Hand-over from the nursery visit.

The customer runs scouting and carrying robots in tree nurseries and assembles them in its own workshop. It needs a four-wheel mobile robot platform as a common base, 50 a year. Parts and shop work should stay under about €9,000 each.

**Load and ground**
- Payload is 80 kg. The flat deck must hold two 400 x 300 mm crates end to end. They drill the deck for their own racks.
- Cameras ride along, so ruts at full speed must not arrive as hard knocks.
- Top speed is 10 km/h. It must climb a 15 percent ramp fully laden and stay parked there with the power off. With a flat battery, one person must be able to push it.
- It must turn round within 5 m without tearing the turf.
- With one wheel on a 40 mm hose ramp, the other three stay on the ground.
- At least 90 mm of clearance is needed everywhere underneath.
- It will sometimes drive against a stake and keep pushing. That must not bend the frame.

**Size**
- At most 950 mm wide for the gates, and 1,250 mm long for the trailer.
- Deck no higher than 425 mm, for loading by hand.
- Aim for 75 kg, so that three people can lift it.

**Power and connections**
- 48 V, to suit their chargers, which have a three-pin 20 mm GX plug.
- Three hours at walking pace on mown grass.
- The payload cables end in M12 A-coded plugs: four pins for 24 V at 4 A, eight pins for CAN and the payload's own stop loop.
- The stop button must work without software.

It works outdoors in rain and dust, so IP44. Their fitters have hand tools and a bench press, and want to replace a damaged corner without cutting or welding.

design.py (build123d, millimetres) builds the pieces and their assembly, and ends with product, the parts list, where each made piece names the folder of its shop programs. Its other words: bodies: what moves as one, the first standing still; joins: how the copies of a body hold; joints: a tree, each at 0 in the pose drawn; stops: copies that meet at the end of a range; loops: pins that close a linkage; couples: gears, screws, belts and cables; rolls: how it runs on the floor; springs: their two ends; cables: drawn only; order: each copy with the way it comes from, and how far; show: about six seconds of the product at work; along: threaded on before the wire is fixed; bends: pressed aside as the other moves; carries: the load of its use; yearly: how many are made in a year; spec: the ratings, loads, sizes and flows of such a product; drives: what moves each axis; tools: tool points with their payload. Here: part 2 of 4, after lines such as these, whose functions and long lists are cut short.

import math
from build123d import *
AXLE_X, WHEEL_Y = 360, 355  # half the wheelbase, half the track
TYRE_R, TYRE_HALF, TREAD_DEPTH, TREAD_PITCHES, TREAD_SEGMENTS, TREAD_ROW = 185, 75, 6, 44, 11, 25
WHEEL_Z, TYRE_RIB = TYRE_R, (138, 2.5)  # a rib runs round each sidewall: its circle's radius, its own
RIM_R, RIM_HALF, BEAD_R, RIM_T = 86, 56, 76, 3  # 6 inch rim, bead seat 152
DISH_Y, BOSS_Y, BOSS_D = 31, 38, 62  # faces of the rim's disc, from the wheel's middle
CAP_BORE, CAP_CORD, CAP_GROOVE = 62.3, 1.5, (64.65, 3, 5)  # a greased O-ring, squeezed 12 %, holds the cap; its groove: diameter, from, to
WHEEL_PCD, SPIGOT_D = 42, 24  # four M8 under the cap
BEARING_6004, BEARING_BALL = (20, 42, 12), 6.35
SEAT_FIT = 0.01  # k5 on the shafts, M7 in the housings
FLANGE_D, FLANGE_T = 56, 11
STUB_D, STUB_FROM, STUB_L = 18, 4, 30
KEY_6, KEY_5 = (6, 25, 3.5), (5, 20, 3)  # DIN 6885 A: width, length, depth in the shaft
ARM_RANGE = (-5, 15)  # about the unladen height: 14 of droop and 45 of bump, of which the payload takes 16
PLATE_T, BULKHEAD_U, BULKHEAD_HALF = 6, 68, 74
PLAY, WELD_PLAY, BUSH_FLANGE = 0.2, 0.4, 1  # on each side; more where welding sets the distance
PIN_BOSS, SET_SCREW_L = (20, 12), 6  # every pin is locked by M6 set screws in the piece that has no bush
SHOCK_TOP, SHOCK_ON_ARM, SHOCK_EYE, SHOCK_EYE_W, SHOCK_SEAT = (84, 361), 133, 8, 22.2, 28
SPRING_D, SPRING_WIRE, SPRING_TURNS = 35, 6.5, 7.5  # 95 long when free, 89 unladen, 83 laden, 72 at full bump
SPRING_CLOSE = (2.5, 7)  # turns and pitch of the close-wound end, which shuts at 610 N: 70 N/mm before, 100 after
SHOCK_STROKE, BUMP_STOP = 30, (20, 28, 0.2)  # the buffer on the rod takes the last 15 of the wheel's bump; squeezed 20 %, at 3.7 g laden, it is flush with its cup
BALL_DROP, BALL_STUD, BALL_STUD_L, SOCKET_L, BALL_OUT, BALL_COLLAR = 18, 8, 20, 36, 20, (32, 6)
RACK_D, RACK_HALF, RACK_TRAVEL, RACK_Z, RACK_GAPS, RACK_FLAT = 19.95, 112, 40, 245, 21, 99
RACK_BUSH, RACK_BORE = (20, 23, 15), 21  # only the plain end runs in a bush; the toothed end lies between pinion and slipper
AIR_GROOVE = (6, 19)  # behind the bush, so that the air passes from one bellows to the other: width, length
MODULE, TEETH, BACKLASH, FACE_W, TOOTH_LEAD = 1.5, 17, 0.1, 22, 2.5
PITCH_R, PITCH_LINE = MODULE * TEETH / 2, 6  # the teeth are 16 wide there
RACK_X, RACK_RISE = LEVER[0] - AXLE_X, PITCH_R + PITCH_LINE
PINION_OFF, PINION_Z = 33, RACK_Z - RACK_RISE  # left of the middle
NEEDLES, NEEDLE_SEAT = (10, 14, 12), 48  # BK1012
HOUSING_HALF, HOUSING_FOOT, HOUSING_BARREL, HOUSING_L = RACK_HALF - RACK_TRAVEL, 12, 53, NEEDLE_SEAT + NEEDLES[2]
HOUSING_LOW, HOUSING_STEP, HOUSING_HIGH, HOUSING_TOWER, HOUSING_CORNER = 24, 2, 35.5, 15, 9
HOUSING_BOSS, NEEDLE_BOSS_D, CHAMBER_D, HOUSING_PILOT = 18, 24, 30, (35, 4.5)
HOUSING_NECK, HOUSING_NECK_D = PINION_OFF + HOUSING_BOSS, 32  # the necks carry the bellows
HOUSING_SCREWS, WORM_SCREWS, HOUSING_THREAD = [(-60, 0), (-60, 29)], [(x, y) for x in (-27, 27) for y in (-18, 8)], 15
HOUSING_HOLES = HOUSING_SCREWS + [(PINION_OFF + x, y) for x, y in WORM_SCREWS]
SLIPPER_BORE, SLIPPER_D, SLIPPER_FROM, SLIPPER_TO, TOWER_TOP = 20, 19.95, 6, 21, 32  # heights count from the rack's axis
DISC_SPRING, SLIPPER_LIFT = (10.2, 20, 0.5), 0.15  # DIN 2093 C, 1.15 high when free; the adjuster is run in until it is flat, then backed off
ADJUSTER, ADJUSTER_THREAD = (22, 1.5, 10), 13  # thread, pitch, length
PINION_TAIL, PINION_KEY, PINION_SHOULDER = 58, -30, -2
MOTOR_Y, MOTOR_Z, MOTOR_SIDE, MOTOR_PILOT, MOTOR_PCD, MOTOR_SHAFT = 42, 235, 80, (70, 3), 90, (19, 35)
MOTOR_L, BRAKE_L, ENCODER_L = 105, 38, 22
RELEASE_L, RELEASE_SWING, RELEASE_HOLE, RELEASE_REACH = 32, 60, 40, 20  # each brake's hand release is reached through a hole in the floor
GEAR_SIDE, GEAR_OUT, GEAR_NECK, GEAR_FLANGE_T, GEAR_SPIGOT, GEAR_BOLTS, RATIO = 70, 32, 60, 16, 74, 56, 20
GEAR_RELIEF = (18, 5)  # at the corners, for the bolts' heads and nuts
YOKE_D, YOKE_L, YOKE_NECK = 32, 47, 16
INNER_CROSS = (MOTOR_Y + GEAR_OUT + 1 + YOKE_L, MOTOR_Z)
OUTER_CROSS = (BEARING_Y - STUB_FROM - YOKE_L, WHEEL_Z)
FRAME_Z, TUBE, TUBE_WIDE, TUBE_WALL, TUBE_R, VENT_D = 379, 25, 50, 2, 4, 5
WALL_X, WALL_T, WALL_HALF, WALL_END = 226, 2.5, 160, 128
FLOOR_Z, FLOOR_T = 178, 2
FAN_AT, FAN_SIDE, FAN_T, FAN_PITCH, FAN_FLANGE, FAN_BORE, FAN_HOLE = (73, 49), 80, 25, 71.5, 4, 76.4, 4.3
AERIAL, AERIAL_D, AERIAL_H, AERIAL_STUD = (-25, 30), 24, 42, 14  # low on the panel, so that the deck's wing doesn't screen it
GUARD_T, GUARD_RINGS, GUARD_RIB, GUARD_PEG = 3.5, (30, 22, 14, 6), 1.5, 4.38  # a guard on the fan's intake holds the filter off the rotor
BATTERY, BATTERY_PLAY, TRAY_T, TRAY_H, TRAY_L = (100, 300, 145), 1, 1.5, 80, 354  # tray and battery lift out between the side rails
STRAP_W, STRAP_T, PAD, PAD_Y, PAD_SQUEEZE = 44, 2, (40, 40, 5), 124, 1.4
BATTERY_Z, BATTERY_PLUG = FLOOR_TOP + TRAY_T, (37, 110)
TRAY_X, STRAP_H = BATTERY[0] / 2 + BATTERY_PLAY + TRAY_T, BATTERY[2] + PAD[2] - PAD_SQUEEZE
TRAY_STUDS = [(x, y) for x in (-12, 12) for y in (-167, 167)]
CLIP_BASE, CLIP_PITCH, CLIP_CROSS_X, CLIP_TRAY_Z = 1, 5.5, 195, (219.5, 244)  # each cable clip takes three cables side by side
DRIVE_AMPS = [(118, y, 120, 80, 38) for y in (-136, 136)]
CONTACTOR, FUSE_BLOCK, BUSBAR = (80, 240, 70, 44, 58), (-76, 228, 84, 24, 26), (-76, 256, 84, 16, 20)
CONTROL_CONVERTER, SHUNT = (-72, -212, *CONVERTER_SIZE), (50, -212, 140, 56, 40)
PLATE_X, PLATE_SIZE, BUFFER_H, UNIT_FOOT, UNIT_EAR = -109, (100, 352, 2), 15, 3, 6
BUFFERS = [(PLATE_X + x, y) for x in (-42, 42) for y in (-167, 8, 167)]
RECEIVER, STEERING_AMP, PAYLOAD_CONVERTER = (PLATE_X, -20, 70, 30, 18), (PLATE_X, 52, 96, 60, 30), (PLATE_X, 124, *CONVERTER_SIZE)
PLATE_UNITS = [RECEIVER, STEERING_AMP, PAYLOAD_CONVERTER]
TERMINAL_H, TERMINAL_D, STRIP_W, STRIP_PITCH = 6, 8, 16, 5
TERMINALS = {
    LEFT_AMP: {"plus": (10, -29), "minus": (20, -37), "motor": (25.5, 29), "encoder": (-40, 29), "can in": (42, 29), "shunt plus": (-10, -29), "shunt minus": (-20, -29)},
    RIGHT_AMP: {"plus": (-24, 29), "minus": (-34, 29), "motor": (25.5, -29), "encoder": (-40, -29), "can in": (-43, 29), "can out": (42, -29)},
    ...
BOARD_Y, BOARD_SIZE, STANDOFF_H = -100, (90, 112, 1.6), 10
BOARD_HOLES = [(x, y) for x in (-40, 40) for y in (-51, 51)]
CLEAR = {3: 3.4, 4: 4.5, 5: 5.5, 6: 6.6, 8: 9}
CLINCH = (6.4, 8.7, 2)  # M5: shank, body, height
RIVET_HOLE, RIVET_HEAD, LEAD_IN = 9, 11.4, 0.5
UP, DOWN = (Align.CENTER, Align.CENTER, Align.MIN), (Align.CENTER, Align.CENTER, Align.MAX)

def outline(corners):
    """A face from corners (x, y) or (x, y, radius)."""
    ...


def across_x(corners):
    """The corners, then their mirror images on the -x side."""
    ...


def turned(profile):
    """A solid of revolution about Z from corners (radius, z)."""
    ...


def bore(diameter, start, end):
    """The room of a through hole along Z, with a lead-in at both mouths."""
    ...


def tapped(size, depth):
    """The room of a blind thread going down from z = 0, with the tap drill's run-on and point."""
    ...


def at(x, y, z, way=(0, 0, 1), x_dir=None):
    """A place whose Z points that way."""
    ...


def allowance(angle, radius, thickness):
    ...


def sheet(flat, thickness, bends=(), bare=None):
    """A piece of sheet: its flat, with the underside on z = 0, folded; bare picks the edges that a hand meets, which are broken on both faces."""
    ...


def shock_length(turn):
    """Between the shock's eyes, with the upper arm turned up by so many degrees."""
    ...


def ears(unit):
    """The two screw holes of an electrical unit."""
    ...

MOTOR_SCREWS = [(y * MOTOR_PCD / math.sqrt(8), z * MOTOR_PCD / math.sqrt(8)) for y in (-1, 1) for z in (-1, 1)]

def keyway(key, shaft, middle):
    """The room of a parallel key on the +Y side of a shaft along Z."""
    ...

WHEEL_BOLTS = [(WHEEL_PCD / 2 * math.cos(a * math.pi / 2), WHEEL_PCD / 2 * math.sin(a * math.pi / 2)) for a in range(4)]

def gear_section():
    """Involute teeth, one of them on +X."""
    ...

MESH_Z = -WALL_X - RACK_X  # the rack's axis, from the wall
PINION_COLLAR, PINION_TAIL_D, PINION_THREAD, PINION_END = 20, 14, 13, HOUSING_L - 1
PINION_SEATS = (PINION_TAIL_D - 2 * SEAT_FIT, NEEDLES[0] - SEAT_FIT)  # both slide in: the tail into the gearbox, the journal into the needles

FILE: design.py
def make_pinion():  # along Z from the wall; case-hardened
    tail, journal, tip, side = PINION_SEATS[0] / 2, PINION_SEATS[1] / 2, PITCH_R + MODULE, MESH_Z + FACE_W / 2
    with BuildPart() as pinion:
        add(turned([(0, -PINION_TAIL), (tail - LEAD_IN, -PINION_TAIL), (tail, LEAD_IN - PINION_TAIL), (tail, PINION_SHOULDER), (PINION_COLLAR / 2, PINION_SHOULDER),
                    (PINION_COLLAR / 2, side), (journal, side), (journal, PINION_END - 1), (journal - 1, PINION_END), (0, PINION_END)]))
        with BuildSketch(Plane.XY.offset(MESH_Z)):
            add(gear_section())
        extrude(amount=FACE_W / 2, both=True)
        add(turned([(tip - TOOTH_LEAD - 1, side + 1), (tip + 1, side - TOOTH_LEAD - 1), (tip + 1, side + 1)]), mode=Mode.SUBTRACT)  # the teeth's ends find the rack's gaps
        add(keyway(KEY_5, PINION_TAIL_D, PINION_KEY), mode=Mode.SUBTRACT)
        with Locations(at(0, 0, -PINION_TAIL, (0, 0, -1))):
            add(tapped(6, PINION_THREAD), mode=Mode.SUBTRACT)
    return pinion.part


def rack_housing_back():
    """The upper edge, with the slipper's tower."""
    top = RACK_RISE + TOWER_TOP
    return [(HOUSING_HALF, HOUSING_HIGH), (PINION_OFF + HOUSING_TOWER, HOUSING_HIGH, HOUSING_CORNER), (PINION_OFF + HOUSING_TOWER, top, 3),
            (PINION_OFF - HOUSING_TOWER, top, 3), (PINION_OFF - HOUSING_TOWER, HOUSING_HIGH, HOUSING_CORNER), (-HOUSING_HALF, HOUSING_HIGH)]


def rack_housing_foot():
    with BuildSketch() as foot:
        add(outline([*rack_housing_back(), (-HOUSING_HALF, -6, 5), (0, -HOUSING_LOW, 20), (HOUSING_HALF, -HOUSING_LOW, 5)]))
    return foot.sketch


def rack_housing_top():
    left, right = PINION_OFF - HOUSING_BOSS, PINION_OFF + HOUSING_BOSS
    with BuildSketch() as top:
        add(outline([*rack_housing_back(), (-HOUSING_HALF, HOUSING_STEP), (left, HOUSING_STEP, HOUSING_CORNER), (left, -HOUSING_BOSS, 10), (right, -HOUSING_BOSS, 10),
                     (right, HOUSING_STEP, HOUSING_CORNER), (HOUSING_HALF, HOUSING_STEP)]))
    return top.sketch


NEEDLE_BORE, ADJUSTER_DRILL = NEEDLES[1] - 2 * SEAT_FIT, (ADJUSTER[0] - ADJUSTER[1], ADJUSTER_THREAD + 2.5)


def make_rack_housing():  # along Z from the wall, at the pinion's height; teeth, slipper and bush are greased, the bore stays open for the air
    pilot, step, needles, seat = HOUSING_PILOT[0] / 2, HOUSING_PILOT[1], NEEDLE_BORE / 2, RACK_BUSH[1] / 2
    with BuildPart() as housing:
        extrude(rack_housing_foot(), amount=HOUSING_FOOT)
        extrude(rack_housing_top(), amount=HOUSING_BARREL)
        for s in (-1, 1):
            with BuildSketch(Plane.YZ.offset(s * HOUSING_NECK)):
                with Locations((RACK_RISE, HOUSING_FOOT)):
                    Rectangle(2 * HOUSING_HALF, HOUSING_L, align=(Align.CENTER, Align.MIN))
                with Locations((RACK_RISE, MESH_Z)):
                    Circle(HOUSING_NECK_D / 2, mode=Mode.SUBTRACT)
            extrude(amount=s * HOUSING_HALF, mode=Mode.SUBTRACT)
        with Locations((PINION_OFF, 0)):
            Cylinder(NEEDLE_BOSS_D / 2, HOUSING_L, align=UP)
            add(turned([(0, 0), (pilot + LEAD_IN, 0), (pilot, LEAD_IN), (pilot, step), (CHAMBER_D / 2, step), (CHAMBER_D / 2, NEEDLE_SEAT), (needles, NEEDLE_SEAT),
                        (needles, HOUSING_L - LEAD_IN), (needles + LEAD_IN, HOUSING_L), (0, HOUSING_L)]), mode=Mode.SUBTRACT)
        with Locations(at(-HOUSING_HALF, RACK_RISE, MESH_Z, (1, 0, 0))):
            add(bore(RACK_BORE, 0, 2 * HOUSING_HALF), mode=Mode.SUBTRACT)
            add(turned([(0, 0), (seat + LEAD_IN, 0), (seat, LEAD_IN), (seat, RACK_BUSH[2]), (0, RACK_BUSH[2])]), mode=Mode.SUBTRACT)
            with Locations((RACK_BORE / 2, 0)):
                Cylinder(AIR_GROOVE[0] / 2, AIR_GROOVE[1], align=UP, mode=Mode.SUBTRACT)
        with Locations(at(PINION_OFF, RACK_RISE + TOWER_TOP, MESH_Z, (0, 1, 0))):
            for diameter, depth in ((SLIPPER_BORE, TOWER_TOP), ADJUSTER_DRILL, (ADJUSTER[0], ADJUSTER_THREAD)):
                Cylinder(diameter / 2, depth, align=DOWN, mode=Mode.SUBTRACT)
        with Locations(*[at(x, y, 0, (0, 0, -1)) for x, y in HOUSING_HOLES]):
            add(tapped(6, HOUSING_THREAD), mode=Mode.SUBTRACT)
    return housing.part


def make_rack_slipper():  # along Z from the rack's axis, which lies along X; a disc spring presses it on the rack's back
    r = SLIPPER_D / 2
    with BuildPart() as slipper:
        add(turned([(0, SLIPPER_FROM), (r - LEAD_IN, SLIPPER_FROM), (r, SLIPPER_FROM + LEAD_IN), (r, SLIPPER_TO), (0, SLIPPER_TO)]))
        Cylinder(RACK_BUSH[0] / 2, 2 * SLIPPER_D, rotation=(0, 90, 0), mode=Mode.SUBTRACT)
    return slipper.part


# Battery mount and electronics

TRAY_BEND = allowance(90, TRAY_T, TRAY_T)
TRAY_FLAT = TRAY_X - 2 * TRAY_T
TRAY_BENDS = [(s * (TRAY_FLAT + TRAY_BEND / 2), 0, 90 - s * 90, 90, TRAY_T) for s in (1, -1)]


def battery_tray_flat():
    with BuildSketch() as flat:
        RectangleRounded(2 * (TRAY_FLAT + TRAY_BEND + TRAY_H - 2 * TRAY_T), TRAY_L, 5)
        with Locations(*TRAY_STUDS):
            Circle(CLEAR[5] / 2, mode=Mode.SUBTRACT)
    return flat.sketch


def make_battery_tray():
    return sheet(battery_tray_flat(), TRAY_T, TRAY_BENDS)


STRAP_BEND = allowance(90, STRAP_T, STRAP_T)
STRAP_FLAT, STRAP_LEG = BATTERY[1] / 2 + BATTERY_PLAY - STRAP_T, STRAP_H - 3 * STRAP_T
STRAP_BENDS = [(0, s * y, s * 90, angle, STRAP_T) for y, angle in ((STRAP_FLAT + STRAP_LEG + 1.5 * STRAP_BEND, 90), (STRAP_FLAT + STRAP_BEND / 2, -90)) for s in (1, -1)]


def battery_strap_flat():
    foot = STRAP_LEG + 2 * STRAP_BEND - 3 * STRAP_T  # plus y
    with BuildSketch() as flat:
        RectangleRounded(STRAP_W, 2 * foot + TRAY_L, 5)
        with Locations(*[(x, y + math.copysign(foot, y)) for x, y in TRAY_STUDS]):
            Circle(CLEAR[6] / 2, mode=Mode.SUBTRACT)
    return flat.sketch


def make_battery_strap():
    return sheet(battery_strap_flat(), STRAP_T, STRAP_BENDS)


def battery_pad_flat():
    with BuildSketch() as flat:
        RectangleRounded(*PAD[:2], 3)
    return flat.sketch


def make_battery_pad():
    return sheet(battery_pad_flat(), PAD[2])


PLATE_STUDS = [ear for unit in PLATE_UNITS for ear in ears(unit)]
STANDOFFS, STANDOFF_D = [(PLATE_X + x, BOARD_Y + y) for x, y in BOARD_HOLES], 4.2


def electronics_plate_flat():
    with BuildSketch() as flat:
        RectangleRounded(*PLATE_SIZE[:2], 6)
        for places, diameter in ((BUFFERS, CLEAR[4]), (STANDOFFS, STANDOFF_D), (PLATE_STUDS, 4)):
            with Locations(*[(x - PLATE_X, y) for x, y in places]):
                Circle(diameter / 2, mode=Mode.SUBTRACT)
    return flat.sketch


def make_electronics_plate():
    return sheet(electronics_plate_flat(), PLATE_SIZE[2])


def make_controller_board():
    with BuildPart() as board:
        with BuildSketch():
            Rectangle(*BOARD_SIZE[:2])
            with Locations(*BOARD_HOLES):
                Circle(3.2 / 2, mode=Mode.SUBTRACT)
        extrude(amount=BOARD_SIZE[2])
    return board.part


# Bought wheels; they turn about Z, the outside toward +Z

def tyre_section(inset, crown):
    """The section from bead to bead, set in by inset, with that radius at the crown."""
    seat, shoulder = RIM_HALF - RIM_T - inset, (crown - 13 - inset / 2, TYRE_HALF - 11 - inset)
    bulge, blend = (122, TYRE_HALF - inset), (crown - 6.5 - inset / 4, TYRE_HALF - 23 - inset / 2)
    flip = lambda p: (p[0], -p[1])
    with BuildSketch() as section:
        with BuildLine():
            for side in (lambda p: p, flip):
                Line(side((BEAD_R, seat)), side((RIM_R, seat)))
                ThreePointArc(side((RIM_R, seat)), side(bulge), side((crown - 23 - inset / 2, TYRE_HALF - 6 - inset)))
                ThreePointArc(side((crown - 23 - inset / 2, TYRE_HALF - 6 - inset)), side(shoulder), side(blend))
            ThreePointArc(blend, (crown, 0), flip(blend))
            Line((BEAD_R, seat), (BEAD_R, -seat))
        make_face()
    return section.sketch


def make_tyre():
    floor, step, arc = TYRE_R - TREAD_DEPTH, 360 / TREAD_PITCHES, 360 / TREAD_SEGMENTS
    chevron = [(-11, 0), (-7, 7.5), (2, 14.5), (10.5, 7.5), (6.5, 0), (10.5, -7.5), (2, -14.5), (-7, -7.5)]
    shoulder, blocks = [(-8, -7.5), (1, -14.5), (8.5, -7.5), (8.5, 2), (-8, 2)], []
    for row in range(-3, 4):
        with BuildPart() as block:
            with BuildSketch(Plane.YZ.offset(floor - 24)):
                with Locations((0, row * TREAD_ROW)):
                    add(outline(chevron if abs(row) < 3 else [(x, y * row / 3) for x, y in shoulder]))
            extrude(amount=32)
        blocks += [block.part.rotate(Axis.Z, (k + row % 2 / 2 + 0.25) * step) for k in range(-1, TREAD_PITCHES // TREAD_SEGMENTS + 1)]
    with BuildPart() as segment:  # as much as one segment of its mould forms
        add(blocks)
        revolve(tread_section(), axis=Axis.Z, revolution_arc=arc, mode=Mode.INTERSECT)
        with BuildSketch(Plane.XZ):
            add(tyre_section(0, floor))
            add(tyre_section(9, floor - 9), mode=Mode.SUBTRACT)
            with Locations(*[(TYRE_RIB[0], s * (TYRE_HALF - TYRE_RIB[1] / 2)) for s in (-1, 1)]):
                Circle(TYRE_RIB[1])
        revolve(axis=Axis.Z, revolution_arc=arc)
    ends = [Plane.XZ, Plane.XZ.rotated((0, 0, arc))]
    skin = [face for face in segment.faces() if not any(all(end.contains(Vector(v), 1e-4) for v in face.vertices()) for end in ends)]
    return Part([Solid(Shell([face.rotate(Axis.Z, k * arc) for k in range(TREAD_SEGMENTS) for face in skin])).fix()])


def tread_section():
    """The skin that the tread blocks fill, a little into the carcass."""
    with BuildSketch(Plane.XZ) as band:
        with BuildLine():
            for s in (-1, 1):
                ThreePointArc((TYRE_R - 6, s * (TYRE_HALF - 21)), (TYRE_R - 13, s * (TYRE_HALF - 8)), (TYRE_R - 33, s * (TYRE_HALF - 3)))
                Polyline((TYRE_R - 33, s * (TYRE_HALF - 3)), (TYRE_R - 33, s * (TYRE_HALF - 9)), (TYRE_R - 17, s * (TYRE_HALF - 24)), (TYRE_R - 10, 0))
            ThreePointArc((TYRE_R - 6, 21 - TYRE_HALF), (TYRE_R, 0), (TYRE_R - 6, TYRE_HALF - 21))
        make_face()
    return band.sketch


def make_rim():
    seat, inner, boss = RIM_HALF - RIM_T, BEAD_R - RIM_T, BOSS_D / 2
    with BuildPart() as rim:
        add(turned([(SPIGOT_D / 2 + 0.1, BOSS_Y), (boss, BOSS_Y, 1), (boss, DISH_Y), (60, DISH_Y, 3), (62, 42, 3), (inner, 42, 3), (inner, RIM_HALF, 5), (RIM_R, RIM_HALF, 2), (RIM_R, seat),
                    (BEAD_R, seat), (BEAD_R, 39), (65, 37), (65, -30), (BEAD_R, -39), (BEAD_R, -seat), (RIM_R, -seat), (RIM_R, -RIM_HALF, 2), (inner, -RIM_HALF, 5), (inner, -41, 3),
                    (62, -32, 3), (62, DISH_Y - RIM_T, 2), (FLANGE_D / 2 + 0.5, DISH_Y - RIM_T), (FLANGE_D / 2 + 0.5, BOSS_Y - RIM_T), (SPIGOT_D / 2 + 0.1, BOSS_Y - RIM_T)]))
        with Locations(*[(x, y, BOSS_Y) for x, y in WHEEL_BOLTS]):
            Hole(CLEAR[8] / 2, RIM_T)
    return rim.part


def make_valve():
    return turned([(0, 0), (6, 0), (6, 3), (4, 7), (4, 14), (4.8, 14), (4.8, 24, 1.5), (0, 24)])


# Bought shock absorber: along Z from the top eye, X through the eyes

SHOCK_L = shock_length(0)
PISTON_Z, PISTON_L, BARREL_L = 52, 8, 78


def shock_eye(z, toward):
    with BuildPart() as eye:
        with Locations((0, 0, z)):
            Cylinder(9.5, SHOCK_EYE_W, rotation=(0, 90, 0))
            Cylinder(8, 22, align=UP if toward > 0 else DOWN)
            Cylinder(SHOCK_EYE / 2, SHOCK_EYE_W, rotation=(0, 90, 0), mode=Mode.SUBTRACT)
    return eye.part


def make_shock_body():
    high = PISTON_Z + shock_length(ARM_RANGE[0]) - SHOCK_L  # at full length the piston lands on the rebound buffer
    low = high - SHOCK_STROKE
    with BuildPart() as body:
        add(turned([(0, 15), (11, 15), (13, 17), (13, BARREL_L, 1), (5.05, BARREL_L), (5.05, high + PISTON_L), (10, high + PISTON_L), (10, low), (0, low)]))
        add(shock_eye(0, 1))
    return body.part


def make_shock_collar():
    with BuildPart() as collar:
        add(turned([(13, SHOCK_SEAT - 6), (22, SHOCK_SEAT - 6, 1), (22, SHOCK_SEAT), (13, SHOCK_SEAT)]))
        with PolarLocations(22, 6):
            Cylinder(2, 2 * SHOCK_SEAT, mode=Mode.SUBTRACT)
    return collar.part


def make_shock_rod():
    with BuildPart() as rod:
        add(turned([(0, PISTON_Z), (9.95, PISTON_Z), (9.95, PISTON_Z + PISTON_L), (5, PISTON_Z + PISTON_L), (5, SHOCK_L - 20), (0, SHOCK_L - 20)]))
        add(shock_eye(SHOCK_L, -1))
    return rod.part


def make_shock_seat():  # with the buffer's cup
    z, r = SHOCK_L - SHOCK_SEAT, BUMP_STOP[0] / 2 + 1
    rim = z - BUMP_STOP[1] * (1 - BUMP_STOP[2])
    return turned([(5, z), (r, z), (r, rim), (r + 2, rim), (r + 2, z), (21, z), (21, z + 3), (9, z + 6), (5, z + 6)])


def make_shock_buffer():
    r, z = BUMP_STOP[0] / 2, SHOCK_L - SHOCK_SEAT
    return turned([(5, z), (r, z), (r, z - BUMP_STOP[1], 3), (5, z - BUMP_STOP[1])])


def make_shock_spring():
    length, (close, pitch) = SHOCK_L - 2 * SHOCK_SEAT, SPRING_CLOSE
    rise = lambda turn: turn * pitch + max(0, turn - close) * (length - SPRING_TURNS * pitch) / (SPRING_TURNS - close)
    with BuildPart() as spring:
        with BuildLine() as coil:
            path = Spline([Vector(SPRING_D / 2, 0, rise(k / 12)).rotate(Axis.Z, 30 * k) for k in range(int(12 * SPRING_TURNS) + 1)])
        with BuildSketch(Plane(path @ 0, z_dir=path % 0)):
            Circle(SPRING_WIRE / 2)
        sweep(path=coil.line, is_frenet=True)
        with Locations((0, 0, length / 2)):
            Box(2 * SPRING_D, 2 * SPRING_D, length, mode=Mode.INTERSECT)  # ground ends
    return spring.part


# Bought ball joints, about the ball's centre

BALL_R = 9


def ball_stud(profile):
    with BuildPart() as stud:
        Sphere(BALL_R)
        add(turned([(0, 0), (4.2, 0), *profile]))
    return stud.part


def make_inner_ball():
    r, back = BALL_COLLAR[0] / 2, BALL_OUT - BALL_COLLAR[1]
    return ball_stud([(4.2, back), (r, back, 1), (r, BALL_OUT), (5, BALL_OUT), (5, BALL_OUT + 13), (4, BALL_OUT + 14), (0, BALL_OUT + 14)])


def make_outer_ball():
    return ball_stud([(4.2, BALL_DROP - 4), (7, BALL_DROP - 4), (7, BALL_DROP), (4, BALL_DROP), (4, BALL_DROP + BALL_STUD_L - 0.5), (3.4, BALL_DROP + BALL_STUD_L), (0, BALL_DROP + BALL_STUD_L)])


def ball_socket(way):
    with BuildPart() as socket:
        add(turned([(0, 4.5), (12.5, 4.5, 2), (12.5, -12, 6), (0, -12)]))
        with Locations(at(0, 0, 0, way)):
            add(turned([(0, 9), (7.5, 9), (7.5, SOCKET_L - 10), (8.5, SOCKET_L - 10), (8.5, SOCKET_L), (5, SOCKET_L), (5, SOCKET_L - 20), (0, SOCKET_L - 20)]))
        Sphere(BALL_R + 0.03, mode=Mode.SUBTRACT)
    return socket.part


def make_inner_socket():
    return ball_socket((0, 0, -1))


def make_outer_socket():
    return ball_socket((1, 0, 0))


BELLOWS_L, BELLOWS_CUFF, BELLOWS_R, BELLOWS_FOLDS = RACK_HALF + BALL_COLLAR[1] - HOUSING_NECK, 6, 23, 11
BELLOWS_BORE, BELLOWS_WALL = 33.6, 1.3  # the wall counts radially: the flanks are 0.6 thick, so that the folds close as far as the rack's stop
CUFF_UNDER = 0.8  # the cuffs are made so much smaller than what they grip


def make_rack_bellows():  # along Z, from the housing's neck to the inner ball's collar
    neck, collar, step = (HOUSING_NECK_D - CUFF_UNDER) / 2, (BALL_COLLAR[0] - CUFF_UNDER) / 2, (BELLOWS_L - 2 * BELLOWS_CUFF) / BELLOWS_FOLDS / 2
    folds = [(BELLOWS_R - BELLOWS_WALL if k % 2 else BELLOWS_BORE / 2, BELLOWS_CUFF + k * step) for k in range(1, 2 * BELLOWS_FOLDS)]
    inside = [(neck, 0), (neck, BELLOWS_CUFF), *folds, (collar, BELLOWS_L - BELLOWS_CUFF), (collar, BELLOWS_L)]
    return turned([*inside, *[(r + BELLOWS_WALL, z) for r, z in reversed(inside)]])


# Bought drives

def motor_body(side, start, length, corner):
    with BuildPart() as body:
        with BuildSketch(Plane.XY.offset(start)) as section:
            Rectangle(side, side)
            chamfer(section.vertices(), corner)
        extrude(amount=-length)
    return body.part


def make_motor_stator():  # flange on z = 0, shaft toward +Z, plugs toward +Y
    with BuildPart() as motor:
        add(motor_body(MOTOR_SIDE, 0, 9, 3))
        add(motor_body(MOTOR_SIDE, -9, MOTOR_L - 9, 26))
        Cylinder(MOTOR_PILOT[0] / 2, MOTOR_PILOT[1], align=UP)
        with Locations((0, MOTOR_SIDE / 2 + 6, -80)):
            Box(22, 12, 26)
        with Locations(*MOTOR_SCREWS):
            Cylinder(CLEAR[6] / 2, 9, align=DOWN, mode=Mode.SUBTRACT)
        add(turned([(0, MOTOR_PILOT[1]), (9.6, MOTOR_PILOT[1]), (9.6, -16), (21.5, -16), (21.5, -91), (9.6, -91), (9.6, -MOTOR_L), (0, -MOTOR_L)]), mode=Mode.SUBTRACT)
    return motor.part


def make_motor_rotor():
    r, end = MOTOR_SHAFT[0] / 2, -MOTOR_L - BRAKE_L - 10
    with BuildPart() as rotor:
        add(turned([(0, MOTOR_SHAFT[1]), (r - 1, MOTOR_SHAFT[1]), (r, MOTOR_SHAFT[1] - 1), (r, -16.5), (21, -16.5), (21, -90.5), (r, -90.5), (r, -MOTOR_L + 1), (7, -MOTOR_L + 1), (7, end), (0, end)]))
        add(keyway(KEY_6, MOTOR_SHAFT[0], MOTOR_SHAFT[1] - STUB_L / 2))
    return rotor.part


def make_motor_brake():
    with BuildPart() as brake:
        add(motor_body(MOTOR_SIDE, -MOTOR_L, BRAKE_L, 26))
        with Locations((0, MOTOR_SIDE / 2 + 4, -MOTOR_L - BRAKE_L / 2)):
            Box(14, 8, 14)
        Hole(7.1)
        with Locations(at(0, -MOTOR_SIDE / 2, -MOTOR_L - BRAKE_L / 2, (0, -1, 0))):
            Hole(4.05, 8)
    return brake.part


def make_brake_release():  # under the brake, on z = 0; a cam on its spindle lifts the armature, and a spring turns it back
    with BuildPart() as lever:
        with BuildSketch(Plane.XY.offset(-1)):
            SlotCenterPoint((RELEASE_L / 2, 0), (0, 0), 12)
        extrude(amount=-4)
        add(turned([(0, -1), (4, -1), (4, 7.9), (0, 7.9)]))
    return lever.part


def make_motor_encoder():
    z = -MOTOR_L - BRAKE_L
    with BuildPart() as encoder:
        add(turned([(7.1, z), (34, z), (34, z - ENCODER_L, 4), (0, z - ENCODER_L), (0, z - 11), (7.1, z - 11)]))
        with Locations((0, 38, z - 9)):
            Box(18, 20, 14)
    return encoder.part


GEAR_FACE, GEAR_BACK = AXLE_X - WALL_X, MOTOR_Y - PLATE_T / 2  # its flange from its output, and its foot from its input
GEAR_HUB = (32, GEAR_FACE - 39, GEAR_FACE - 4)  # the hollow input: outside, from, to
GEAR_LIP_D = 27  # the shoulder that locates the input; the motor's shaft and key pass through it


def make_gearhead_case():  # input toward +Z, output toward +Y; its spigot reaches through the rear wall and takes the motor's pilot
    hub, pilot, mouth = GEAR_HUB[0] / 2 + 0.1, MOTOR_PILOT[0] / 2 + SEAT_FIT, GEAR_FACE + WALL_T - PLAY
    with BuildPart() as case:
        with BuildSketch(Plane.XZ.offset(-GEAR_OUT)):
            RectangleRounded(GEAR_SIDE, GEAR_SIDE, (GEAR_SIDE - GEAR_BOLTS) / 2)
            with GridLocations(GEAR_BOLTS, GEAR_BOLTS, 2, 2):
                Circle(CLEAR[6] / 2, mode=Mode.SUBTRACT)
        extrude(amount=GEAR_OUT + GEAR_BACK)
        with Locations(at(0, GEAR_OUT, 0, (0, 1, 0))):
            with GridLocations(GEAR_BOLTS, GEAR_BOLTS, 2, 2):
                Hole(GEAR_RELIEF[0] / 2, GEAR_RELIEF[1])
        add(turned([(0, GEAR_SIDE / 2), (GEAR_NECK / 2, GEAR_SIDE / 2), (GEAR_NECK / 2, GEAR_FACE), (GEAR_SPIGOT / 2, GEAR_FACE), (GEAR_SPIGOT / 2, mouth), (0, mouth)]))
        add(motor_body(MOTOR_SIDE, GEAR_FACE, GEAR_FLANGE_T, 3))
        with Locations(*[(x, y, GEAR_FACE) for x, y in MOTOR_SCREWS]):
            Hole(6 / 2, GEAR_FLANGE_T)
        add(turned([(0, 0), (9.1, 0), (9.1, GEAR_HUB[1] - 0.1), (hub, GEAR_HUB[1] - 0.1), (hub, GEAR_HUB[2] + 0.1), (GEAR_LIP_D / 2, GEAR_HUB[2] + 0.1), (GEAR_LIP_D / 2, GEAR_FACE - 2),
                    (pilot, GEAR_FACE - 2), (pilot, mouth - LEAD_IN), (pilot + LEAD_IN, mouth), (0, mouth)]), mode=Mode.SUBTRACT)
        with Locations(at(0, 0, 0, (0, 1, 0))):
            add(turned([(0, -26.1), (20.1, -26.1), (20.1, 26.1), (9.1, 26.1), (9.1, GEAR_OUT), (0, GEAR_OUT)]), mode=Mode.SUBTRACT)
    return case.part


def make_gearhead_input():  # along Z, with its keyway toward +X
    (outside, start, end), r = GEAR_HUB, MOTOR_SHAFT[0] / 2
    with BuildPart() as shaft:
        add(turned([(0, 20.5), (9, 20.5), (9, start), (outside / 2, start), (outside / 2, end), (r + LEAD_IN, end), (r, end - LEAD_IN), (r, start + 5), (0, start + 5)]))
        with Locations((r, 0, end)):
            Box(5.6, KEY_6[0], end - start - 5, align=DOWN, mode=Mode.SUBTRACT)
    return shaft.part


def make_gearhead_output():  # along Z, with its key toward +Y
    r, end = STUB_D / 2, GEAR_OUT + 1 + STUB_L
    with BuildPart() as shaft:
        add(turned([(0, -26), (20, -26), (20, 26), (r, 26), (r, end - 1), (r - 1, end), (0, end)]))
        add(keyway(KEY_6, STUB_D, end - STUB_L / 2))
    return shaft.part


def fork():
    """The ears of a universal joint about its cross: pins along X, hub toward +Z."""
    with BuildPart() as part:
        with BuildSketch(Plane.YZ):
            add(outline(across_x([(7.5, -7.5, 7.4), (7.5, YOKE_NECK)])))
            Circle(4.03, mode=Mode.SUBTRACT)
        extrude(amount=YOKE_D / 2, both=True)
        Box(18, YOKE_D, 2 * YOKE_NECK, mode=Mode.SUBTRACT)
        Cylinder(YOKE_D / 2, 2 * YOKE_NECK, mode=Mode.INTERSECT)
    return part.part


YOKE_SCREW_Z = (YOKE_L + YOKE_NECK) / 2


def make_shaft_yoke():
    with BuildPart() as yoke:
        add(turned([(STUB_D / 2, YOKE_NECK), (YOKE_D / 2, YOKE_NECK), (YOKE_D / 2, YOKE_L, 1), (STUB_D / 2 + LEAD_IN, YOKE_L), (STUB_D / 2, YOKE_L - LEAD_IN)]))
        with Locations((0, STUB_D / 2, YOKE_NECK)):
            Box(KEY_6[0], 5.6, YOKE_L, align=UP, mode=Mode.SUBTRACT)
        with Locations(at(0, 0, YOKE_SCREW_Z, (1, 0, 0))):
            Cylinder(6 / 2, YOKE_D, align=UP, mode=Mode.SUBTRACT)
        add(fork())
    return yoke.part


def make_shaft_cross():
    with BuildPart() as cross:
        Box(17.8, 17.8, 12)
        chamfer(cross.edges().filter_by(Axis.Z), 4)
        Cylinder(4, YOKE_D - 1, rotation=(0, 90, 0))
        Cylinder(4, YOKE_D - 1, rotation=(90, 0, 0))
    return cross.part


SHAFT_L = math.dist(INNER_CROSS, OUTER_CROSS)


def make_shaft_sleeve():
    with BuildPart() as sleeve:
        add(turned([(0, YOKE_NECK), (YOKE_D / 2, YOKE_NECK), (YOKE_D / 2, 26), (13, 30), (13, SHAFT_L - 40), (0, SHAFT_L - 40)]))
        with BuildSketch(Plane.XY.offset(32)):
            RegularPolygon(17.1 / 2, 6, major_radius=False)
        extrude(amount=SHAFT_L, mode=Mode.SUBTRACT)
        add(fork())
    return sleeve.part


def make_shaft_slider():
    with BuildPart() as slider:
        add(turned([(0, YOKE_NECK), (YOKE_D / 2, YOKE_NECK), (YOKE_D / 2, 26), (12, 30), (0, 30)]))
        with BuildSketch(Plane.XY.offset(30)):
            RegularPolygon(17 / 2, 6, major_radius=False)
        extrude(amount=SHAFT_L - 74)
        add(fork())
    return slider.part


WORM_RISE, WORM_L, WORM_HUB = 30, 55, PINION_TAIL + 1

def make_steering_gearbox():  # about the pinion, along Z from the wall's outside; its spigot reaches through the wall into the rack housing
    face, spigot, end = -WALL_T, HOUSING_PILOT[0] / 2 - SEAT_FIT, HOUSING_PILOT[1] - 0.5
    with BuildPart() as case:
        with BuildSketch(Plane.XY.offset(face)):
            add(outline(across_x([(36, -36, 14), (36, WORM_RISE + 22, 6)])))
            with Locations(*WORM_SCREWS):
                Circle(CLEAR[6] / 2, mode=Mode.SUBTRACT)
        extrude(amount=-WORM_L)
        add(turned([(0, face), (spigot, face), (spigot, end - LEAD_IN), (spigot - LEAD_IN, end), (0, end)]))
        add(turned([(0, end), (14.6, end), (14.6, -1), (12.6, -1), (12.6, -20.9), (22.1, -20.9), (22.1, -41.1), (12.6, -41.1), (12.6, face - WORM_L), (0, face - WORM_L)]), mode=Mode.SUBTRACT)
    return case.part


def make_steering_output():
    with BuildPart() as hub:
        add(turned([(PINION_TAIL_D / 2, PINION_SHOULDER), (12.5, PINION_SHOULDER), (12.5, -21), (22, -21), (22, -41), (12.5, -41), (12.5, -WORM_HUB), (PINION_TAIL_D / 2, -WORM_HUB)]))
        with Locations((0, PINION_TAIL_D / 2, 0)):
            Box(KEY_5[0], 4.6, WORM_HUB, align=DOWN, mode=Mode.SUBTRACT)
    return hub.part


def make_steering_servo():  # flange on z = 0, plugs toward +Y
    with BuildPart() as servo:
        add(motor_body(40, 0, 72, 6))
        add(turned([(0, -72), (19, -72), (19, -98, 3), (0, -98)]))
        with Locations((0, 20, -54), (0, 20, -85)):
            Box(14, 16, 14)
    return servo.part


# Bought electrics but for the controls

def make_battery():
    with BuildPart() as battery:
        Box(*BATTERY, align=UP)
        fillet(battery.edges(), 4)
        with Locations((*BATTERY_PLUG, BATTERY[2])):
            Box(16, 56, 8, align=UP)  # power and charge plugs
    return battery.part


def electrical_unit(unit, ribs=0):
    """A cased unit on a foot with two ears. On top lie its terminal posts, or cooling ribs between two terminal strips."""
    length, width, height = unit[2:]
    body = length - 4 * UNIT_EAR
    with BuildPart() as case:
        Box(body, width, height - TERMINAL_H, align=UP)
        fillet(case.edges().filter_by(Axis.Z), 3)
        with BuildSketch(Plane.XY.offset(height)):
            if ribs:
                with GridLocations(0, 5, 1, ribs):
                    Rectangle(body, 2.5)
                with GridLocations(0, width - STRIP_W, 1, 2):
                    Rectangle(body - 6, STRIP_W)
            else:
                with Locations(*TERMINALS[unit].values()):
                    Circle(TERMINAL_D / 2)
        extrude(amount=-TERMINAL_H)
        if ribs:
            with Locations(*[at(0, s * width / 2, height - TERMINAL_H / 2, (0, s, 0)) for s in (-1, 1)]):
                with GridLocations(STRIP_PITCH, 0, body // STRIP_PITCH - 2, 1):
                    Hole(1.5, 1)
        with BuildSketch():
            RectangleRounded(length, width, 3)
            with GridLocations(length - 2 * UNIT_EAR, 0, 2, 1):
                Circle(CLEAR[4] / 2, mode=Mode.SUBTRACT)
        extrude(amount=UNIT_FOOT)
    return case.part


def make_drive_amplifier():
    return electrical_unit(DRIVE_AMPS[0], ribs=7)


def make_steering_amplifier():
    return electrical_unit(STEERING_AMP, ribs=4)


def make_converter():
    return electrical_unit(PAYLOAD_CONVERTER, ribs=4)


def make_shunt_regulator():
    return electrical_unit(SHUNT, ribs=4)


def make_receiver():
    return electrical_unit(RECEIVER)


def make_contactor():
    return electrical_unit(CONTACTOR)


def make_fuse_block():
    return electrical_unit(FUSE_BLOCK)


def make_busbar():
    return electrical_unit(BUSBAR)


def make_fan_frame():  # outlet on z = 0
    with BuildPart() as frame:
        with BuildSketch(Plane.XY, Plane.XY.offset(FAN_T - FAN_FLANGE)):
            RectangleRounded(FAN_SIDE, FAN_SIDE, 3.5)
            with GridLocations(FAN_PITCH, FAN_PITCH, 2, 2):
                Circle(FAN_HOLE / 2, mode=Mode.SUBTRACT)
        extrude(amount=FAN_FLANGE)
        Cylinder(FAN_SIDE / 2 - 0.2, FAN_T, align=UP)
        Cylinder(FAN_BORE / 2, FAN_T, align=UP, mode=Mode.SUBTRACT)
        Cylinder(35 / 2, 3, align=UP)
        with PolarLocations(27.5, 4):
            Box(23, 4, 3, align=UP)
    return frame.part


def make_fan_rotor():
    with BuildPart() as rotor:
        with Locations((0, 0, 14)):
            with PolarLocations(26, 7):
                Box(20, 22, 1.2, rotation=(42, 0, 0))
            Cylinder(37, 21, mode=Mode.INTERSECT)
            Cylinder(35 / 2, 21)
    return rotor.part


def make_fan_guard():  # it lies on the fan at z = 0, and its pegs are pushed into the fan's holes
    peg = GUARD_PEG / 2
    with BuildPart() as guard:
        with BuildSketch():
            RectangleRounded(FAN_SIDE, FAN_SIDE, 3.5)
            Circle(FAN_BORE / 2, mode=Mode.SUBTRACT)
            for radius in GUARD_RINGS:
                Circle(radius + GUARD_RIB)
                Circle(radius, mode=Mode.SUBTRACT)
            for angle in (45, -45):
                Rectangle(FAN_SIDE, GUARD_RIB, rotation=angle)
        extrude(amount=GUARD_T)
        with GridLocations(FAN_PITCH, FAN_PITCH, 2, 2):
            add(turned([(0, 0), (peg, 0), (peg, LEAD_IN - FAN_FLANGE), (peg - LEAD_IN, -FAN_FLANGE), (0, -FAN_FLANGE)]))
    return guard.part


def make_button_body():
    return turned([(0, -34), (9, -34), (9, -24), (11, -24), (11, 0), (14, 0), (14, 3), (7.1, 3), (7.1, -2), (0, -2)])


def make_button_head():
    return turned([(0, 1), (7, 1), (7, 6), (15, 6, 1), (15, 16, 4), (0, 16)])


def panel_nut(thread, across, height):
    with BuildPart() as nut:
        with BuildSketch():
            RegularPolygon(across / 2, 6, major_radius=False)
            Circle(thread / 2, mode=Mode.SUBTRACT)
        extrude(amount=height)
    return nut.part


def make_aerial():  # a quarter-wave stub in a plastic dome; the panel is its ground plane
    r = AERIAL_D / 2
    return turned([(0, -AERIAL_STUD), (5, -AERIAL_STUD), (5, 0), (r, 0), (r, 6), (r - 3, AERIAL_H, 6), (0, AERIAL_H)])


# Standard parts

def hex_socket(across, top, depth):
    with BuildPart() as key:
        with BuildSketch(Plane.XY.offset(top)):
            RegularPolygon(across / 2, 6, major_radius=False)
        extrude(amount=-depth)
    return key.part


def screw(size, length, head, top, key):
    with BuildPart() as part:
        add(turned([(0, -length), (size / 2 - 0.5, -length), (size / 2, 0.5 - length), (size / 2, 0), *head, (0, top)]))
        add(hex_socket(key, top, top / 2), mode=Mode.SUBTRACT)
    return part.part


def make_cap_screw(size, length):  # ISO 4762
    r, key = {6: (5, 5), 8: (6.5, 6)}[size]
    return screw(size, length, [(r, 0), (r, size, size / 10)], size, key)


def make_button_screw(size, length):  # ISO 7380
    r, key = {3: (2.85, 2), 4: (3.8, 2.5), 5: (4.75, 3), 6: (5.25, 4), 8: (7, 5)}[size]
    return screw(size, length, [(r, 0), (r, 0.1 * size), (0.72 * r, 0.55 * size, 0.3 * size)], 0.55 * size, key)


def set_screw(size, length, key):
    with BuildPart() as part:
        add(turned([(0, -length), (size / 2 - 0.6, -length), (size / 2, 0.6 - length), (size / 2, 0), (0, 0)]))
        add(hex_socket(key, 0, 0.4 * length), mode=Mode.SUBTRACT)
    return part.part


def make_set_screw():  # ISO 4026 M6
    return set_screw(6, SET_SCREW_L, 3)


def make_slipper_adjuster():
    return set_screw(ADJUSTER[0], ADJUSTER[2], 10)


def make_disc_spring():  # as fitted
    inner, outer, thickness = DISC_SPRING
    return turned([(inner / 2, SLIPPER_LIFT), (outer / 2, 0), (outer / 2, thickness), (inner / 2, SLIPPER_LIFT + thickness)])


SHOULDER_SCREWS = {8: (6, 11, 13, 5.5, 4), 10: (8, 13, 16, 7, 5), 12: (10, 16, 18, 8, 6)}  # ISO 7379: thread, its length, head, its height, key
SHOULDER_UNDER = 0.02


def make_shoulder_screw(diameter, length):
    size, tail, head, high, key = SHOULDER_SCREWS[diameter]
    r, neck = diameter / 2 - SHOULDER_UNDER, 0.39 * size
    with BuildPart() as part:
        add(turned([(0, -tail), (size / 2 - 0.6, -tail), (size / 2, 0.6 - tail), (size / 2, -2.5), (neck, -2.5), (neck, 0), (r - 0.3, 0), (r, 0.3), (r, length), (head / 2, length), (head / 2, length + high, 0.7), (0, length + high)]))
        add(hex_socket(key, length + high, 0.6 * high), mode=Mode.SUBTRACT)
    return part.part


def make_lock_nut(size):  # ISO 7040
    across, body, top = {4: (7, 3.2, 5), 5: (8, 4.7, 6.2), 6: (10, 5.2, 7), 8: (13, 6.8, 9.2), 10: (16, 8.4, 11.4)}[size]
    with BuildPart() as nut:
        add(panel_nut(size, across, body))
        add(turned([(size / 2, body), (0.47 * across, body), (0.4 * across, top), (size / 2, top)]))
    return nut.part


def ring(inner, outer, start, end):
    return turned([(inner / 2, start), (outer / 2, start), (outer / 2, end), (inner / 2, end)])


def make_bush(bush):
    inner, seat, length, flange, thick = bush
    return turned([(inner / 2, thick - length), (seat / 2 - 0.4, thick - length), (seat / 2, thick - length + 0.8), (seat / 2, 0), (flange / 2, 0), (flange / 2, thick), (inner / 2, thick)])


def make_rack_bush():
    inner, seat, length = RACK_BUSH
    return turned([(inner / 2, LEAD_IN - length), (inner / 2 + LEAD_IN, -length), (seat / 2 - 0.4, -length), (seat / 2, 0.8 - length), (seat / 2, 0), (inner / 2, 0)])


def make_inner_ring(bearing):
    inner, outer, width = bearing
    with BuildPart() as part:
        add(ring(inner, 0.68 * inner + 0.32 * outer, 0, width))
        with Locations((0, 0, width / 2)):
            Torus((inner + outer) / 4, BEARING_BALL / 2 + 0.03, mode=Mode.SUBTRACT)
    return part.part


def make_outer_ring(bearing):  # with both seals, and the row of balls as one ring
    inner, outer, width = bearing
    with BuildPart() as part:
        add(ring(0.68 * inner + 0.32 * outer + 0.4, outer, 0, width))
        with Locations((0, 0, width / 2)):
            Torus((inner + outer) / 4, BEARING_BALL / 2)
    return part.part


def make_e_clip(clip):  # DIN 6799
    inner, outer, thickness = clip
    with BuildPart() as part:
        add(ring(inner, outer, 0, thickness))
        with Locations((0, -outer / 2, 0)):
            Box(0.82 * inner, outer, thickness, align=UP, mode=Mode.SUBTRACT)
    return part.part


def make_key(key):
    with BuildPart() as part:
        with BuildSketch():
            SlotOverall(key[1], key[0])
        extrude(amount=key[0])
    return part.part


def make_clinch_nut():
    shank, body, high = CLINCH
    return turned([(5 / 2, -0.9), (shank / 2, -0.9), (shank / 2, 0), (body / 2, 0), (body / 2, high), (5 / 2, high)])


def make_stud(size, length):
    return turned([(0, 0), (size / 2, 0), (size / 2, length - 0.5), (size / 2 - 0.5, length), (0, length)])


def make_rivet_nut():  # as set, but without the bulge under the tube's wall
    r = RIVET_HOLE / 2
    return turned([(3.6, 0), (RIVET_HEAD / 2, 0), (r, r - RIVET_HEAD / 2), (r, -14.5), (3, -14.5), (3, -6), (3.6, -6)])


def make_tube_plug():
    with BuildPart() as plug:
        with BuildSketch():
            RectangleRounded(TUBE, TUBE, TUBE_R)
        extrude(amount=4)
        fillet(plug.edges().group_by(Axis.Z)[-1], 1.6)
        with BuildSketch():
            RectangleRounded(TUBE - 2 * TUBE_WALL, TUBE - 2 * TUBE_WALL, TUBE_R - TUBE_WALL)
            Rectangle(TUBE - 9, TUBE - 9, mode=Mode.SUBTRACT)
        extrude(amount=-13)
    return plug.part


def make_floor_grommet():  # on the floor's underside
    r = RELEASE_HOLE / 2
    with BuildPart() as grommet:
        add(turned([(0, -2), (r + 3, -2, 1), (r + 3, 0), (r + 0.1, 0), (r + 0.1, FLOOR_T), (r + 1, FLOOR_T), (r - 1, FLOOR_T + 2), (r - 3, FLOOR_T + 2), (r - 3, 0), (0, 0)]))
        Box(12, 0.8, 4, mode=Mode.SUBTRACT)  # the drain
    return grommet.part


def make_cap_ring():
    with BuildPart() as o_ring:
        Torus((BOSS_D + CAP_CORD) / 2, CAP_CORD / 2)
    return o_ring.part


def make_cable_clip():  # stuck on z = 0, cables along Y
    with BuildPart() as clip:
        with BuildSketch():
            RectangleRounded(24, 20, 2)
        extrude(amount=CLIP_BASE)
        with BuildSketch(Plane.XZ):
            add(outline(across_x([(1.5 * CLIP_PITCH + 1.5, CLIP_BASE), (1.5 * CLIP_PITCH + 1.5, CLIP_BASE + CLIP_PITCH + 1.2, 2)])))
            add(outline(across_x([(1.5 * CLIP_PITCH + 0.3, CLIP_BASE), (1.5 * CLIP_PITCH + 0.3, CLIP_BASE + CLIP_PITCH, 0.8)])), mode=Mode.SUBTRACT)
        extrude(amount=4, both=True)
    return clip.part


def make_buffer_stud():
    return turned([(0, -10), (1.5, -10), (2, -9.5), (2, 0), (7.2, 0), (7.2, 1.5), (0, 1.5)])


def make_buffer_rubber():
    return turned([(0, 1.5), (7.5, 1.5), (7.5, BUFFER_H - 1.5), (0, BUFFER_H - 1.5)])


# Catalogue units

NEEDLE_BEARING_CLOSED_BORE = 10  # shaft diameter, inside the needles
NEEDLE_BEARING_CLOSED_OD = 14  # outside diameter, once pressed in
NEEDLE_BEARING_CLOSED_L = 12  # width
NEEDLE_BEARING_CLOSED_NEEDLE = 1.5  # needle diameter
NEEDLE_BEARING_CLOSED_N = 18  # needles
NEEDLE_BEARING_CLOSED_WALL = 0.5  # cup wall


def make_needle_bearing_closed_cup():
    with BuildPart() as cup:
        Cylinder(NEEDLE_BEARING_CLOSED_OD / 2, NEEDLE_BEARING_CLOSED_L)
        fillet(cup.edges().filter_by(GeomType.CIRCLE), 0.8 * NEEDLE_BEARING_CLOSED_WALL)  # drawn and rolled over
        Cylinder(NEEDLE_BEARING_CLOSED_OD / 2 - NEEDLE_BEARING_CLOSED_WALL, NEEDLE_BEARING_CLOSED_L - 2 * NEEDLE_BEARING_CLOSED_WALL, mode=Mode.SUBTRACT)
        Cylinder(NEEDLE_BEARING_CLOSED_BORE / 2 + 0.2 * NEEDLE_BEARING_CLOSED_NEEDLE, NEEDLE_BEARING_CLOSED_L / 2, align=(Align.CENTER, Align.CENTER, Align.MIN), mode=Mode.SUBTRACT)  # open at the top alone
    return Pos(0, 0, NEEDLE_BEARING_CLOSED_L / 2) * cup.part


def make_needle_bearing_closed_needles():
    middle, room = (NEEDLE_BEARING_CLOSED_BORE + NEEDLE_BEARING_CLOSED_NEEDLE) / 2, NEEDLE_BEARING_CLOSED_L - 2 * NEEDLE_BEARING_CLOSED_WALL
    with BuildPart() as needles:
        Cylinder(middle + 0.25 * NEEDLE_BEARING_CLOSED_NEEDLE, room - 0.2)  # the cage
        Cylinder(middle - 0.2 * NEEDLE_BEARING_CLOSED_NEEDLE, room, mode=Mode.SUBTRACT)
        with PolarLocations(middle, NEEDLE_BEARING_CLOSED_N):
            Cylinder(NEEDLE_BEARING_CLOSED_NEEDLE / 2 - 0.01, room - 0.4 * NEEDLE_BEARING_CLOSED_NEEDLE - 0.6)
    return Pos(0, 0, NEEDLE_BEARING_CLOSED_L / 2) * needles.part


EXTERNAL_CIRCLIP_T = 1.2  # ring thickness
EXTERNAL_CIRCLIP_LUG = 4  # height of the lugs, across the ring
EXTERNAL_CIRCLIP_B = 2.6  # ring's width opposite the gap
EXTERNAL_CIRCLIP_HOLE = 2  # plier holes
EXTERNAL_CIRCLIP_WIDE = 4  # width of a lug, along the ring
EXTERNAL_CIRCLIP_GROOVE = 19  # groove diameter
EXTERNAL_CIRCLIP_GAP = 3.6  # gap between the lugs, fitted


def make_external_circlip_ring():
    inner = EXTERNAL_CIRCLIP_GROOVE / 2  # it sits on the groove's floor
    across = EXTERNAL_CIRCLIP_GAP / 2 + EXTERNAL_CIRCLIP_WIDE / 2  # from the middle to a plier hole
    with BuildPart() as ring:
        with BuildSketch() as flat:
            with Locations((0, 0.2 * EXTERNAL_CIRCLIP_B)):
                Circle(inner + 0.8 * EXTERNAL_CIRCLIP_B)  # off centre: the ring thins towards its lugs
            with Locations((-across, -0.6 * inner), (across, -0.6 * inner)):
                Rectangle(EXTERNAL_CIRCLIP_WIDE, inner + EXTERNAL_CIRCLIP_LUG, align=(Align.CENTER, Align.MAX))
            Circle(inner + EXTERNAL_CIRCLIP_LUG, mode=Mode.INTERSECT)
            Circle(inner, mode=Mode.SUBTRACT)
            Rectangle(EXTERNAL_CIRCLIP_GAP, inner + 2 * EXTERNAL_CIRCLIP_LUG, align=(Align.CENTER, Align.MAX), mode=Mode.SUBTRACT)
            fillet(flat.vertices(), 0.15 * EXTERNAL_CIRCLIP_B)
            down = math.sqrt((inner + EXTERNAL_CIRCLIP_LUG - EXTERNAL_CIRCLIP_HOLE) ** 2 - across**2)
            with Locations((-across, -down), (across, -down)):
                Circle(EXTERNAL_CIRCLIP_HOLE / 2, mode=Mode.SUBTRACT)  # for the pliers
        extrude(amount=EXTERNAL_CIRCLIP_T)
    return ring.part


INTERNAL_CIRCLIP_T = 1.75  # ring thickness
INTERNAL_CIRCLIP_LUG = 5.9  # height of the lugs, across the ring
INTERNAL_CIRCLIP_B = 4.1  # ring's width opposite the gap
INTERNAL_CIRCLIP_HOLE = 2.5  # plier holes
INTERNAL_CIRCLIP_GROOVE = 44.5  # groove diameter
INTERNAL_CIRCLIP_GAP = 7.1  # gap between the lugs, fitted


def make_internal_circlip_ring():
    outer = INTERNAL_CIRCLIP_GROOVE / 2  # it presses on the groove's floor
    reach, across = outer - INTERNAL_CIRCLIP_LUG + INTERNAL_CIRCLIP_HOLE, INTERNAL_CIRCLIP_GAP / 2 + INTERNAL_CIRCLIP_HOLE  # a plier hole from the middle of the ring, and of the gap
    turn = math.asin(across / reach)
    with BuildPart() as ring:
        with BuildSketch() as flat:
            Circle(outer + INTERNAL_CIRCLIP_B)
            with Locations((0, -0.2 * INTERNAL_CIRCLIP_B)):
                Circle(outer - 0.8 * INTERNAL_CIRCLIP_B, mode=Mode.SUBTRACT)  # off centre: the ring thins towards its lugs
            with Locations(Location((0, 0, 0), (0, 0, math.degrees(turn)))):
                with Locations((-INTERNAL_CIRCLIP_GAP / 4, -outer)):
                    Rectangle(2 * INTERNAL_CIRCLIP_HOLE + INTERNAL_CIRCLIP_GAP / 2, 2 * INTERNAL_CIRCLIP_LUG)
            mirror(about=Plane.YZ)
            Circle(outer, mode=Mode.INTERSECT)
            Rectangle(INTERNAL_CIRCLIP_GAP, 2 * outer, align=(Align.CENTER, Align.MAX), mode=Mode.SUBTRACT)
            fillet(flat.vertices(), 0.2 * INTERNAL_CIRCLIP_B)
            with Locations(*[(side * across, -reach * math.cos(turn)) for side in (-1, 1)]):
                Circle(INTERNAL_CIRCLIP_HOLE / 2, mode=Mode.SUBTRACT)  # for the pliers
        extrude(amount=INTERNAL_CIRCLIP_T)
    return ring.part


CIRCULAR_GX_PC = 11  # pins' circle
CIRCULAR_GX_PINS = 3  # number of pins
CIRCULAR_GX_PIND = 2.5  # pin diameter
CIRCULAR_GX_THREAD = 20  # thread, pitch 1 mm
CIRCULAR_GX_FRONT = 13  # from the panel's back to the front end
CIRCULAR_GX_FLANGE = 24  # flange diameter
CIRCULAR_GX_FT = 2.5  # flange thickness
CIRCULAR_GX_REAR = 20  # diameter behind the flange
CIRCULAR_GX_BACK = 8.5  # from the panel's back to the insert's end
CIRCULAR_GX_CUP = 5  # length of the solder cups
CIRCULAR_GX_L = 26.5  # length overall
CIRCULAR_GX_INSIDE = 17  # bore for the plug
CIRCULAR_GX_NUT = 23  # nut across flats
CIRCULAR_GX_NUTT = 2  # nut thickness


def make_circular_gx_shell():
    with BuildPart() as shell:
        with BuildSketch(Plane.XY.offset(-CIRCULAR_GX_BACK)):
            Circle(CIRCULAR_GX_REAR / 2)
        extrude(amount=CIRCULAR_GX_BACK)
        with BuildSketch(Plane.XY.offset(-CIRCULAR_GX_FT)):
            Circle(CIRCULAR_GX_FLANGE / 2)
        extrude(amount=CIRCULAR_GX_FT)
        with BuildSketch():
            Circle(CIRCULAR_GX_THREAD / 2)
        extrude(amount=CIRCULAR_GX_FRONT)
        chamfer(shell.faces().sort_by(Axis.Z)[-1].edges(), 0.4)
        Cylinder(CIRCULAR_GX_INSIDE / 2, 3 * CIRCULAR_GX_L, mode=Mode.SUBTRACT)
        with Locations((0, CIRCULAR_GX_INSIDE / 2, 0)):  # the slot for the plug's key
            Box(2.2, 1.2, CIRCULAR_GX_FRONT + 1, align=(Align.CENTER, Align.CENTER, Align.MIN), mode=Mode.SUBTRACT)
    return shell.part


def make_circular_gx_insert():
    with BuildPart() as insert:
        with Locations((0, 0, -CIRCULAR_GX_BACK)):
            Cylinder(CIRCULAR_GX_INSIDE / 2 - 0.03, CIRCULAR_GX_BACK + 1, align=(Align.CENTER, Align.CENTER, Align.MIN))
        with PolarLocations(CIRCULAR_GX_PC / 2, CIRCULAR_GX_PINS, start_angle=90 + 180 / CIRCULAR_GX_PINS):
            Cylinder(CIRCULAR_GX_PIND / 2 + 0.03, 3 * CIRCULAR_GX_L, mode=Mode.SUBTRACT)
    return insert.part


def make_circular_gx_pins():
    with BuildPart() as pins:
        with BuildSketch(Plane.XY.offset(-CIRCULAR_GX_BACK - CIRCULAR_GX_CUP)) as ends:
            with PolarLocations(CIRCULAR_GX_PC / 2, CIRCULAR_GX_PINS, start_angle=90 + 180 / CIRCULAR_GX_PINS):
                Circle(CIRCULAR_GX_PIND / 2)
        extrude(amount=CIRCULAR_GX_L - 2)
        chamfer(pins.faces().group_by(Axis.Z)[-1].edges(), 0.2 * CIRCULAR_GX_PIND)
        with BuildSketch(Plane.XY.offset(-CIRCULAR_GX_BACK - CIRCULAR_GX_CUP)):  # hollow ends for the solder
            with PolarLocations(CIRCULAR_GX_PC / 2, CIRCULAR_GX_PINS, start_angle=90 + 180 / CIRCULAR_GX_PINS):
                Circle(0.32 * CIRCULAR_GX_PIND)
        extrude(amount=CIRCULAR_GX_CUP - 0.5, mode=Mode.SUBTRACT)
    return pins.part


def make_circular_gx_nut():
    with BuildPart() as nut:
        with BuildSketch(Plane.XY.offset(2)):
            RegularPolygon(CIRCULAR_GX_NUT / 2, 6, major_radius=False)
            Circle(CIRCULAR_GX_THREAD / 2 + 0.04, mode=Mode.SUBTRACT)
        extrude(amount=CIRCULAR_GX_NUTT)
    return nut.part


def make_charge_cap():
    r, top = CIRCULAR_GX_THREAD / 2 - 0.15, CIRCULAR_GX_FRONT
    return turned([(r, 5), (r + 2, 5), (r + 2, top + 2, 1.5), (0, top + 2), (0, top), (r, top)])


M12_CONTACTS = {4: (1, 4, 45), 8: (0.8, 7, 116)}  # by their number: pin diameter, how many stand on the circle, the first one's angle
M12_CIRCLE = 5.5  # contacts' circle
M12_MATE = 12  # inner thread, which takes the screw of a cable plug with pins, pitch 1 mm
M12_CORE = 8.4  # insert diameter
M12_DEEP = 9  # depth of the room for the plug
M12_THREAD = 16  # thread in the panel
M12_FACE = 4  # front end above the seat
M12_TAIL = 15  # housing behind the seat
M12_CUP = 4  # length of the solder ends
M12_FLANGE = 20  # flange diameter
M12_NUT = (19, 3)  # nut across flats, and its thickness


def m12_spots(count):
    _, ring_count, start = M12_CONTACTS[count]
    return [*PolarLocations(M12_CIRCLE / 2, ring_count, start_angle=start), *[Location()] * (count - ring_count)]


def make_m12_shell():
    r, flange = M12_THREAD / 2, M12_FLANGE / 2
    return turned([(M12_MATE / 2, -M12_TAIL), (r, -M12_TAIL), (r, 0), (flange, 0), (flange, M12_FACE, 0.4), (M12_MATE / 2, M12_FACE)])


def make_m12_insert(count):
    r, floor = M12_MATE / 2 - 0.03, M12_FACE - M12_DEEP
    with BuildPart() as insert:
        add(turned([(0, -M12_TAIL), (r, -M12_TAIL), (r, floor), (M12_CORE / 2, floor), (M12_CORE / 2, M12_FACE - 0.5), (0, M12_FACE - 0.5)]))
        with Locations((0, M12_CORE / 2, floor)):
            Box(0.9, 0.7, M12_DEEP, align=UP, mode=Mode.SUBTRACT)  # keyway of coding A
        with Locations(*m12_spots(count)):
            Hole(M12_CONTACTS[count][0] / 2 + 0.23)
    return insert.part


def make_m12_contacts(count):  # female, sunk in the insert
    r, top = M12_CONTACTS[count][0] / 2, M12_FACE - 0.8
    with BuildPart() as contacts:
        with Locations(*m12_spots(count)):
            add(turned([(0, -M12_TAIL - M12_CUP), (r + 0.2, -M12_TAIL - M12_CUP), (r + 0.2, top), (r, top), (r, top - M12_DEEP), (0, top - M12_DEEP)]))
    return contacts.part


def make_m12_cap():
    r, core = M12_MATE / 2, M12_CORE / 2 + 0.1
    return turned([(core, -M12_FACE), (r, -M12_FACE), (r, M12_FACE), (8, M12_FACE), (8, M12_FACE + 8, 1), (0, M12_FACE + 8), (0, M12_FACE), (core, M12_FACE)])
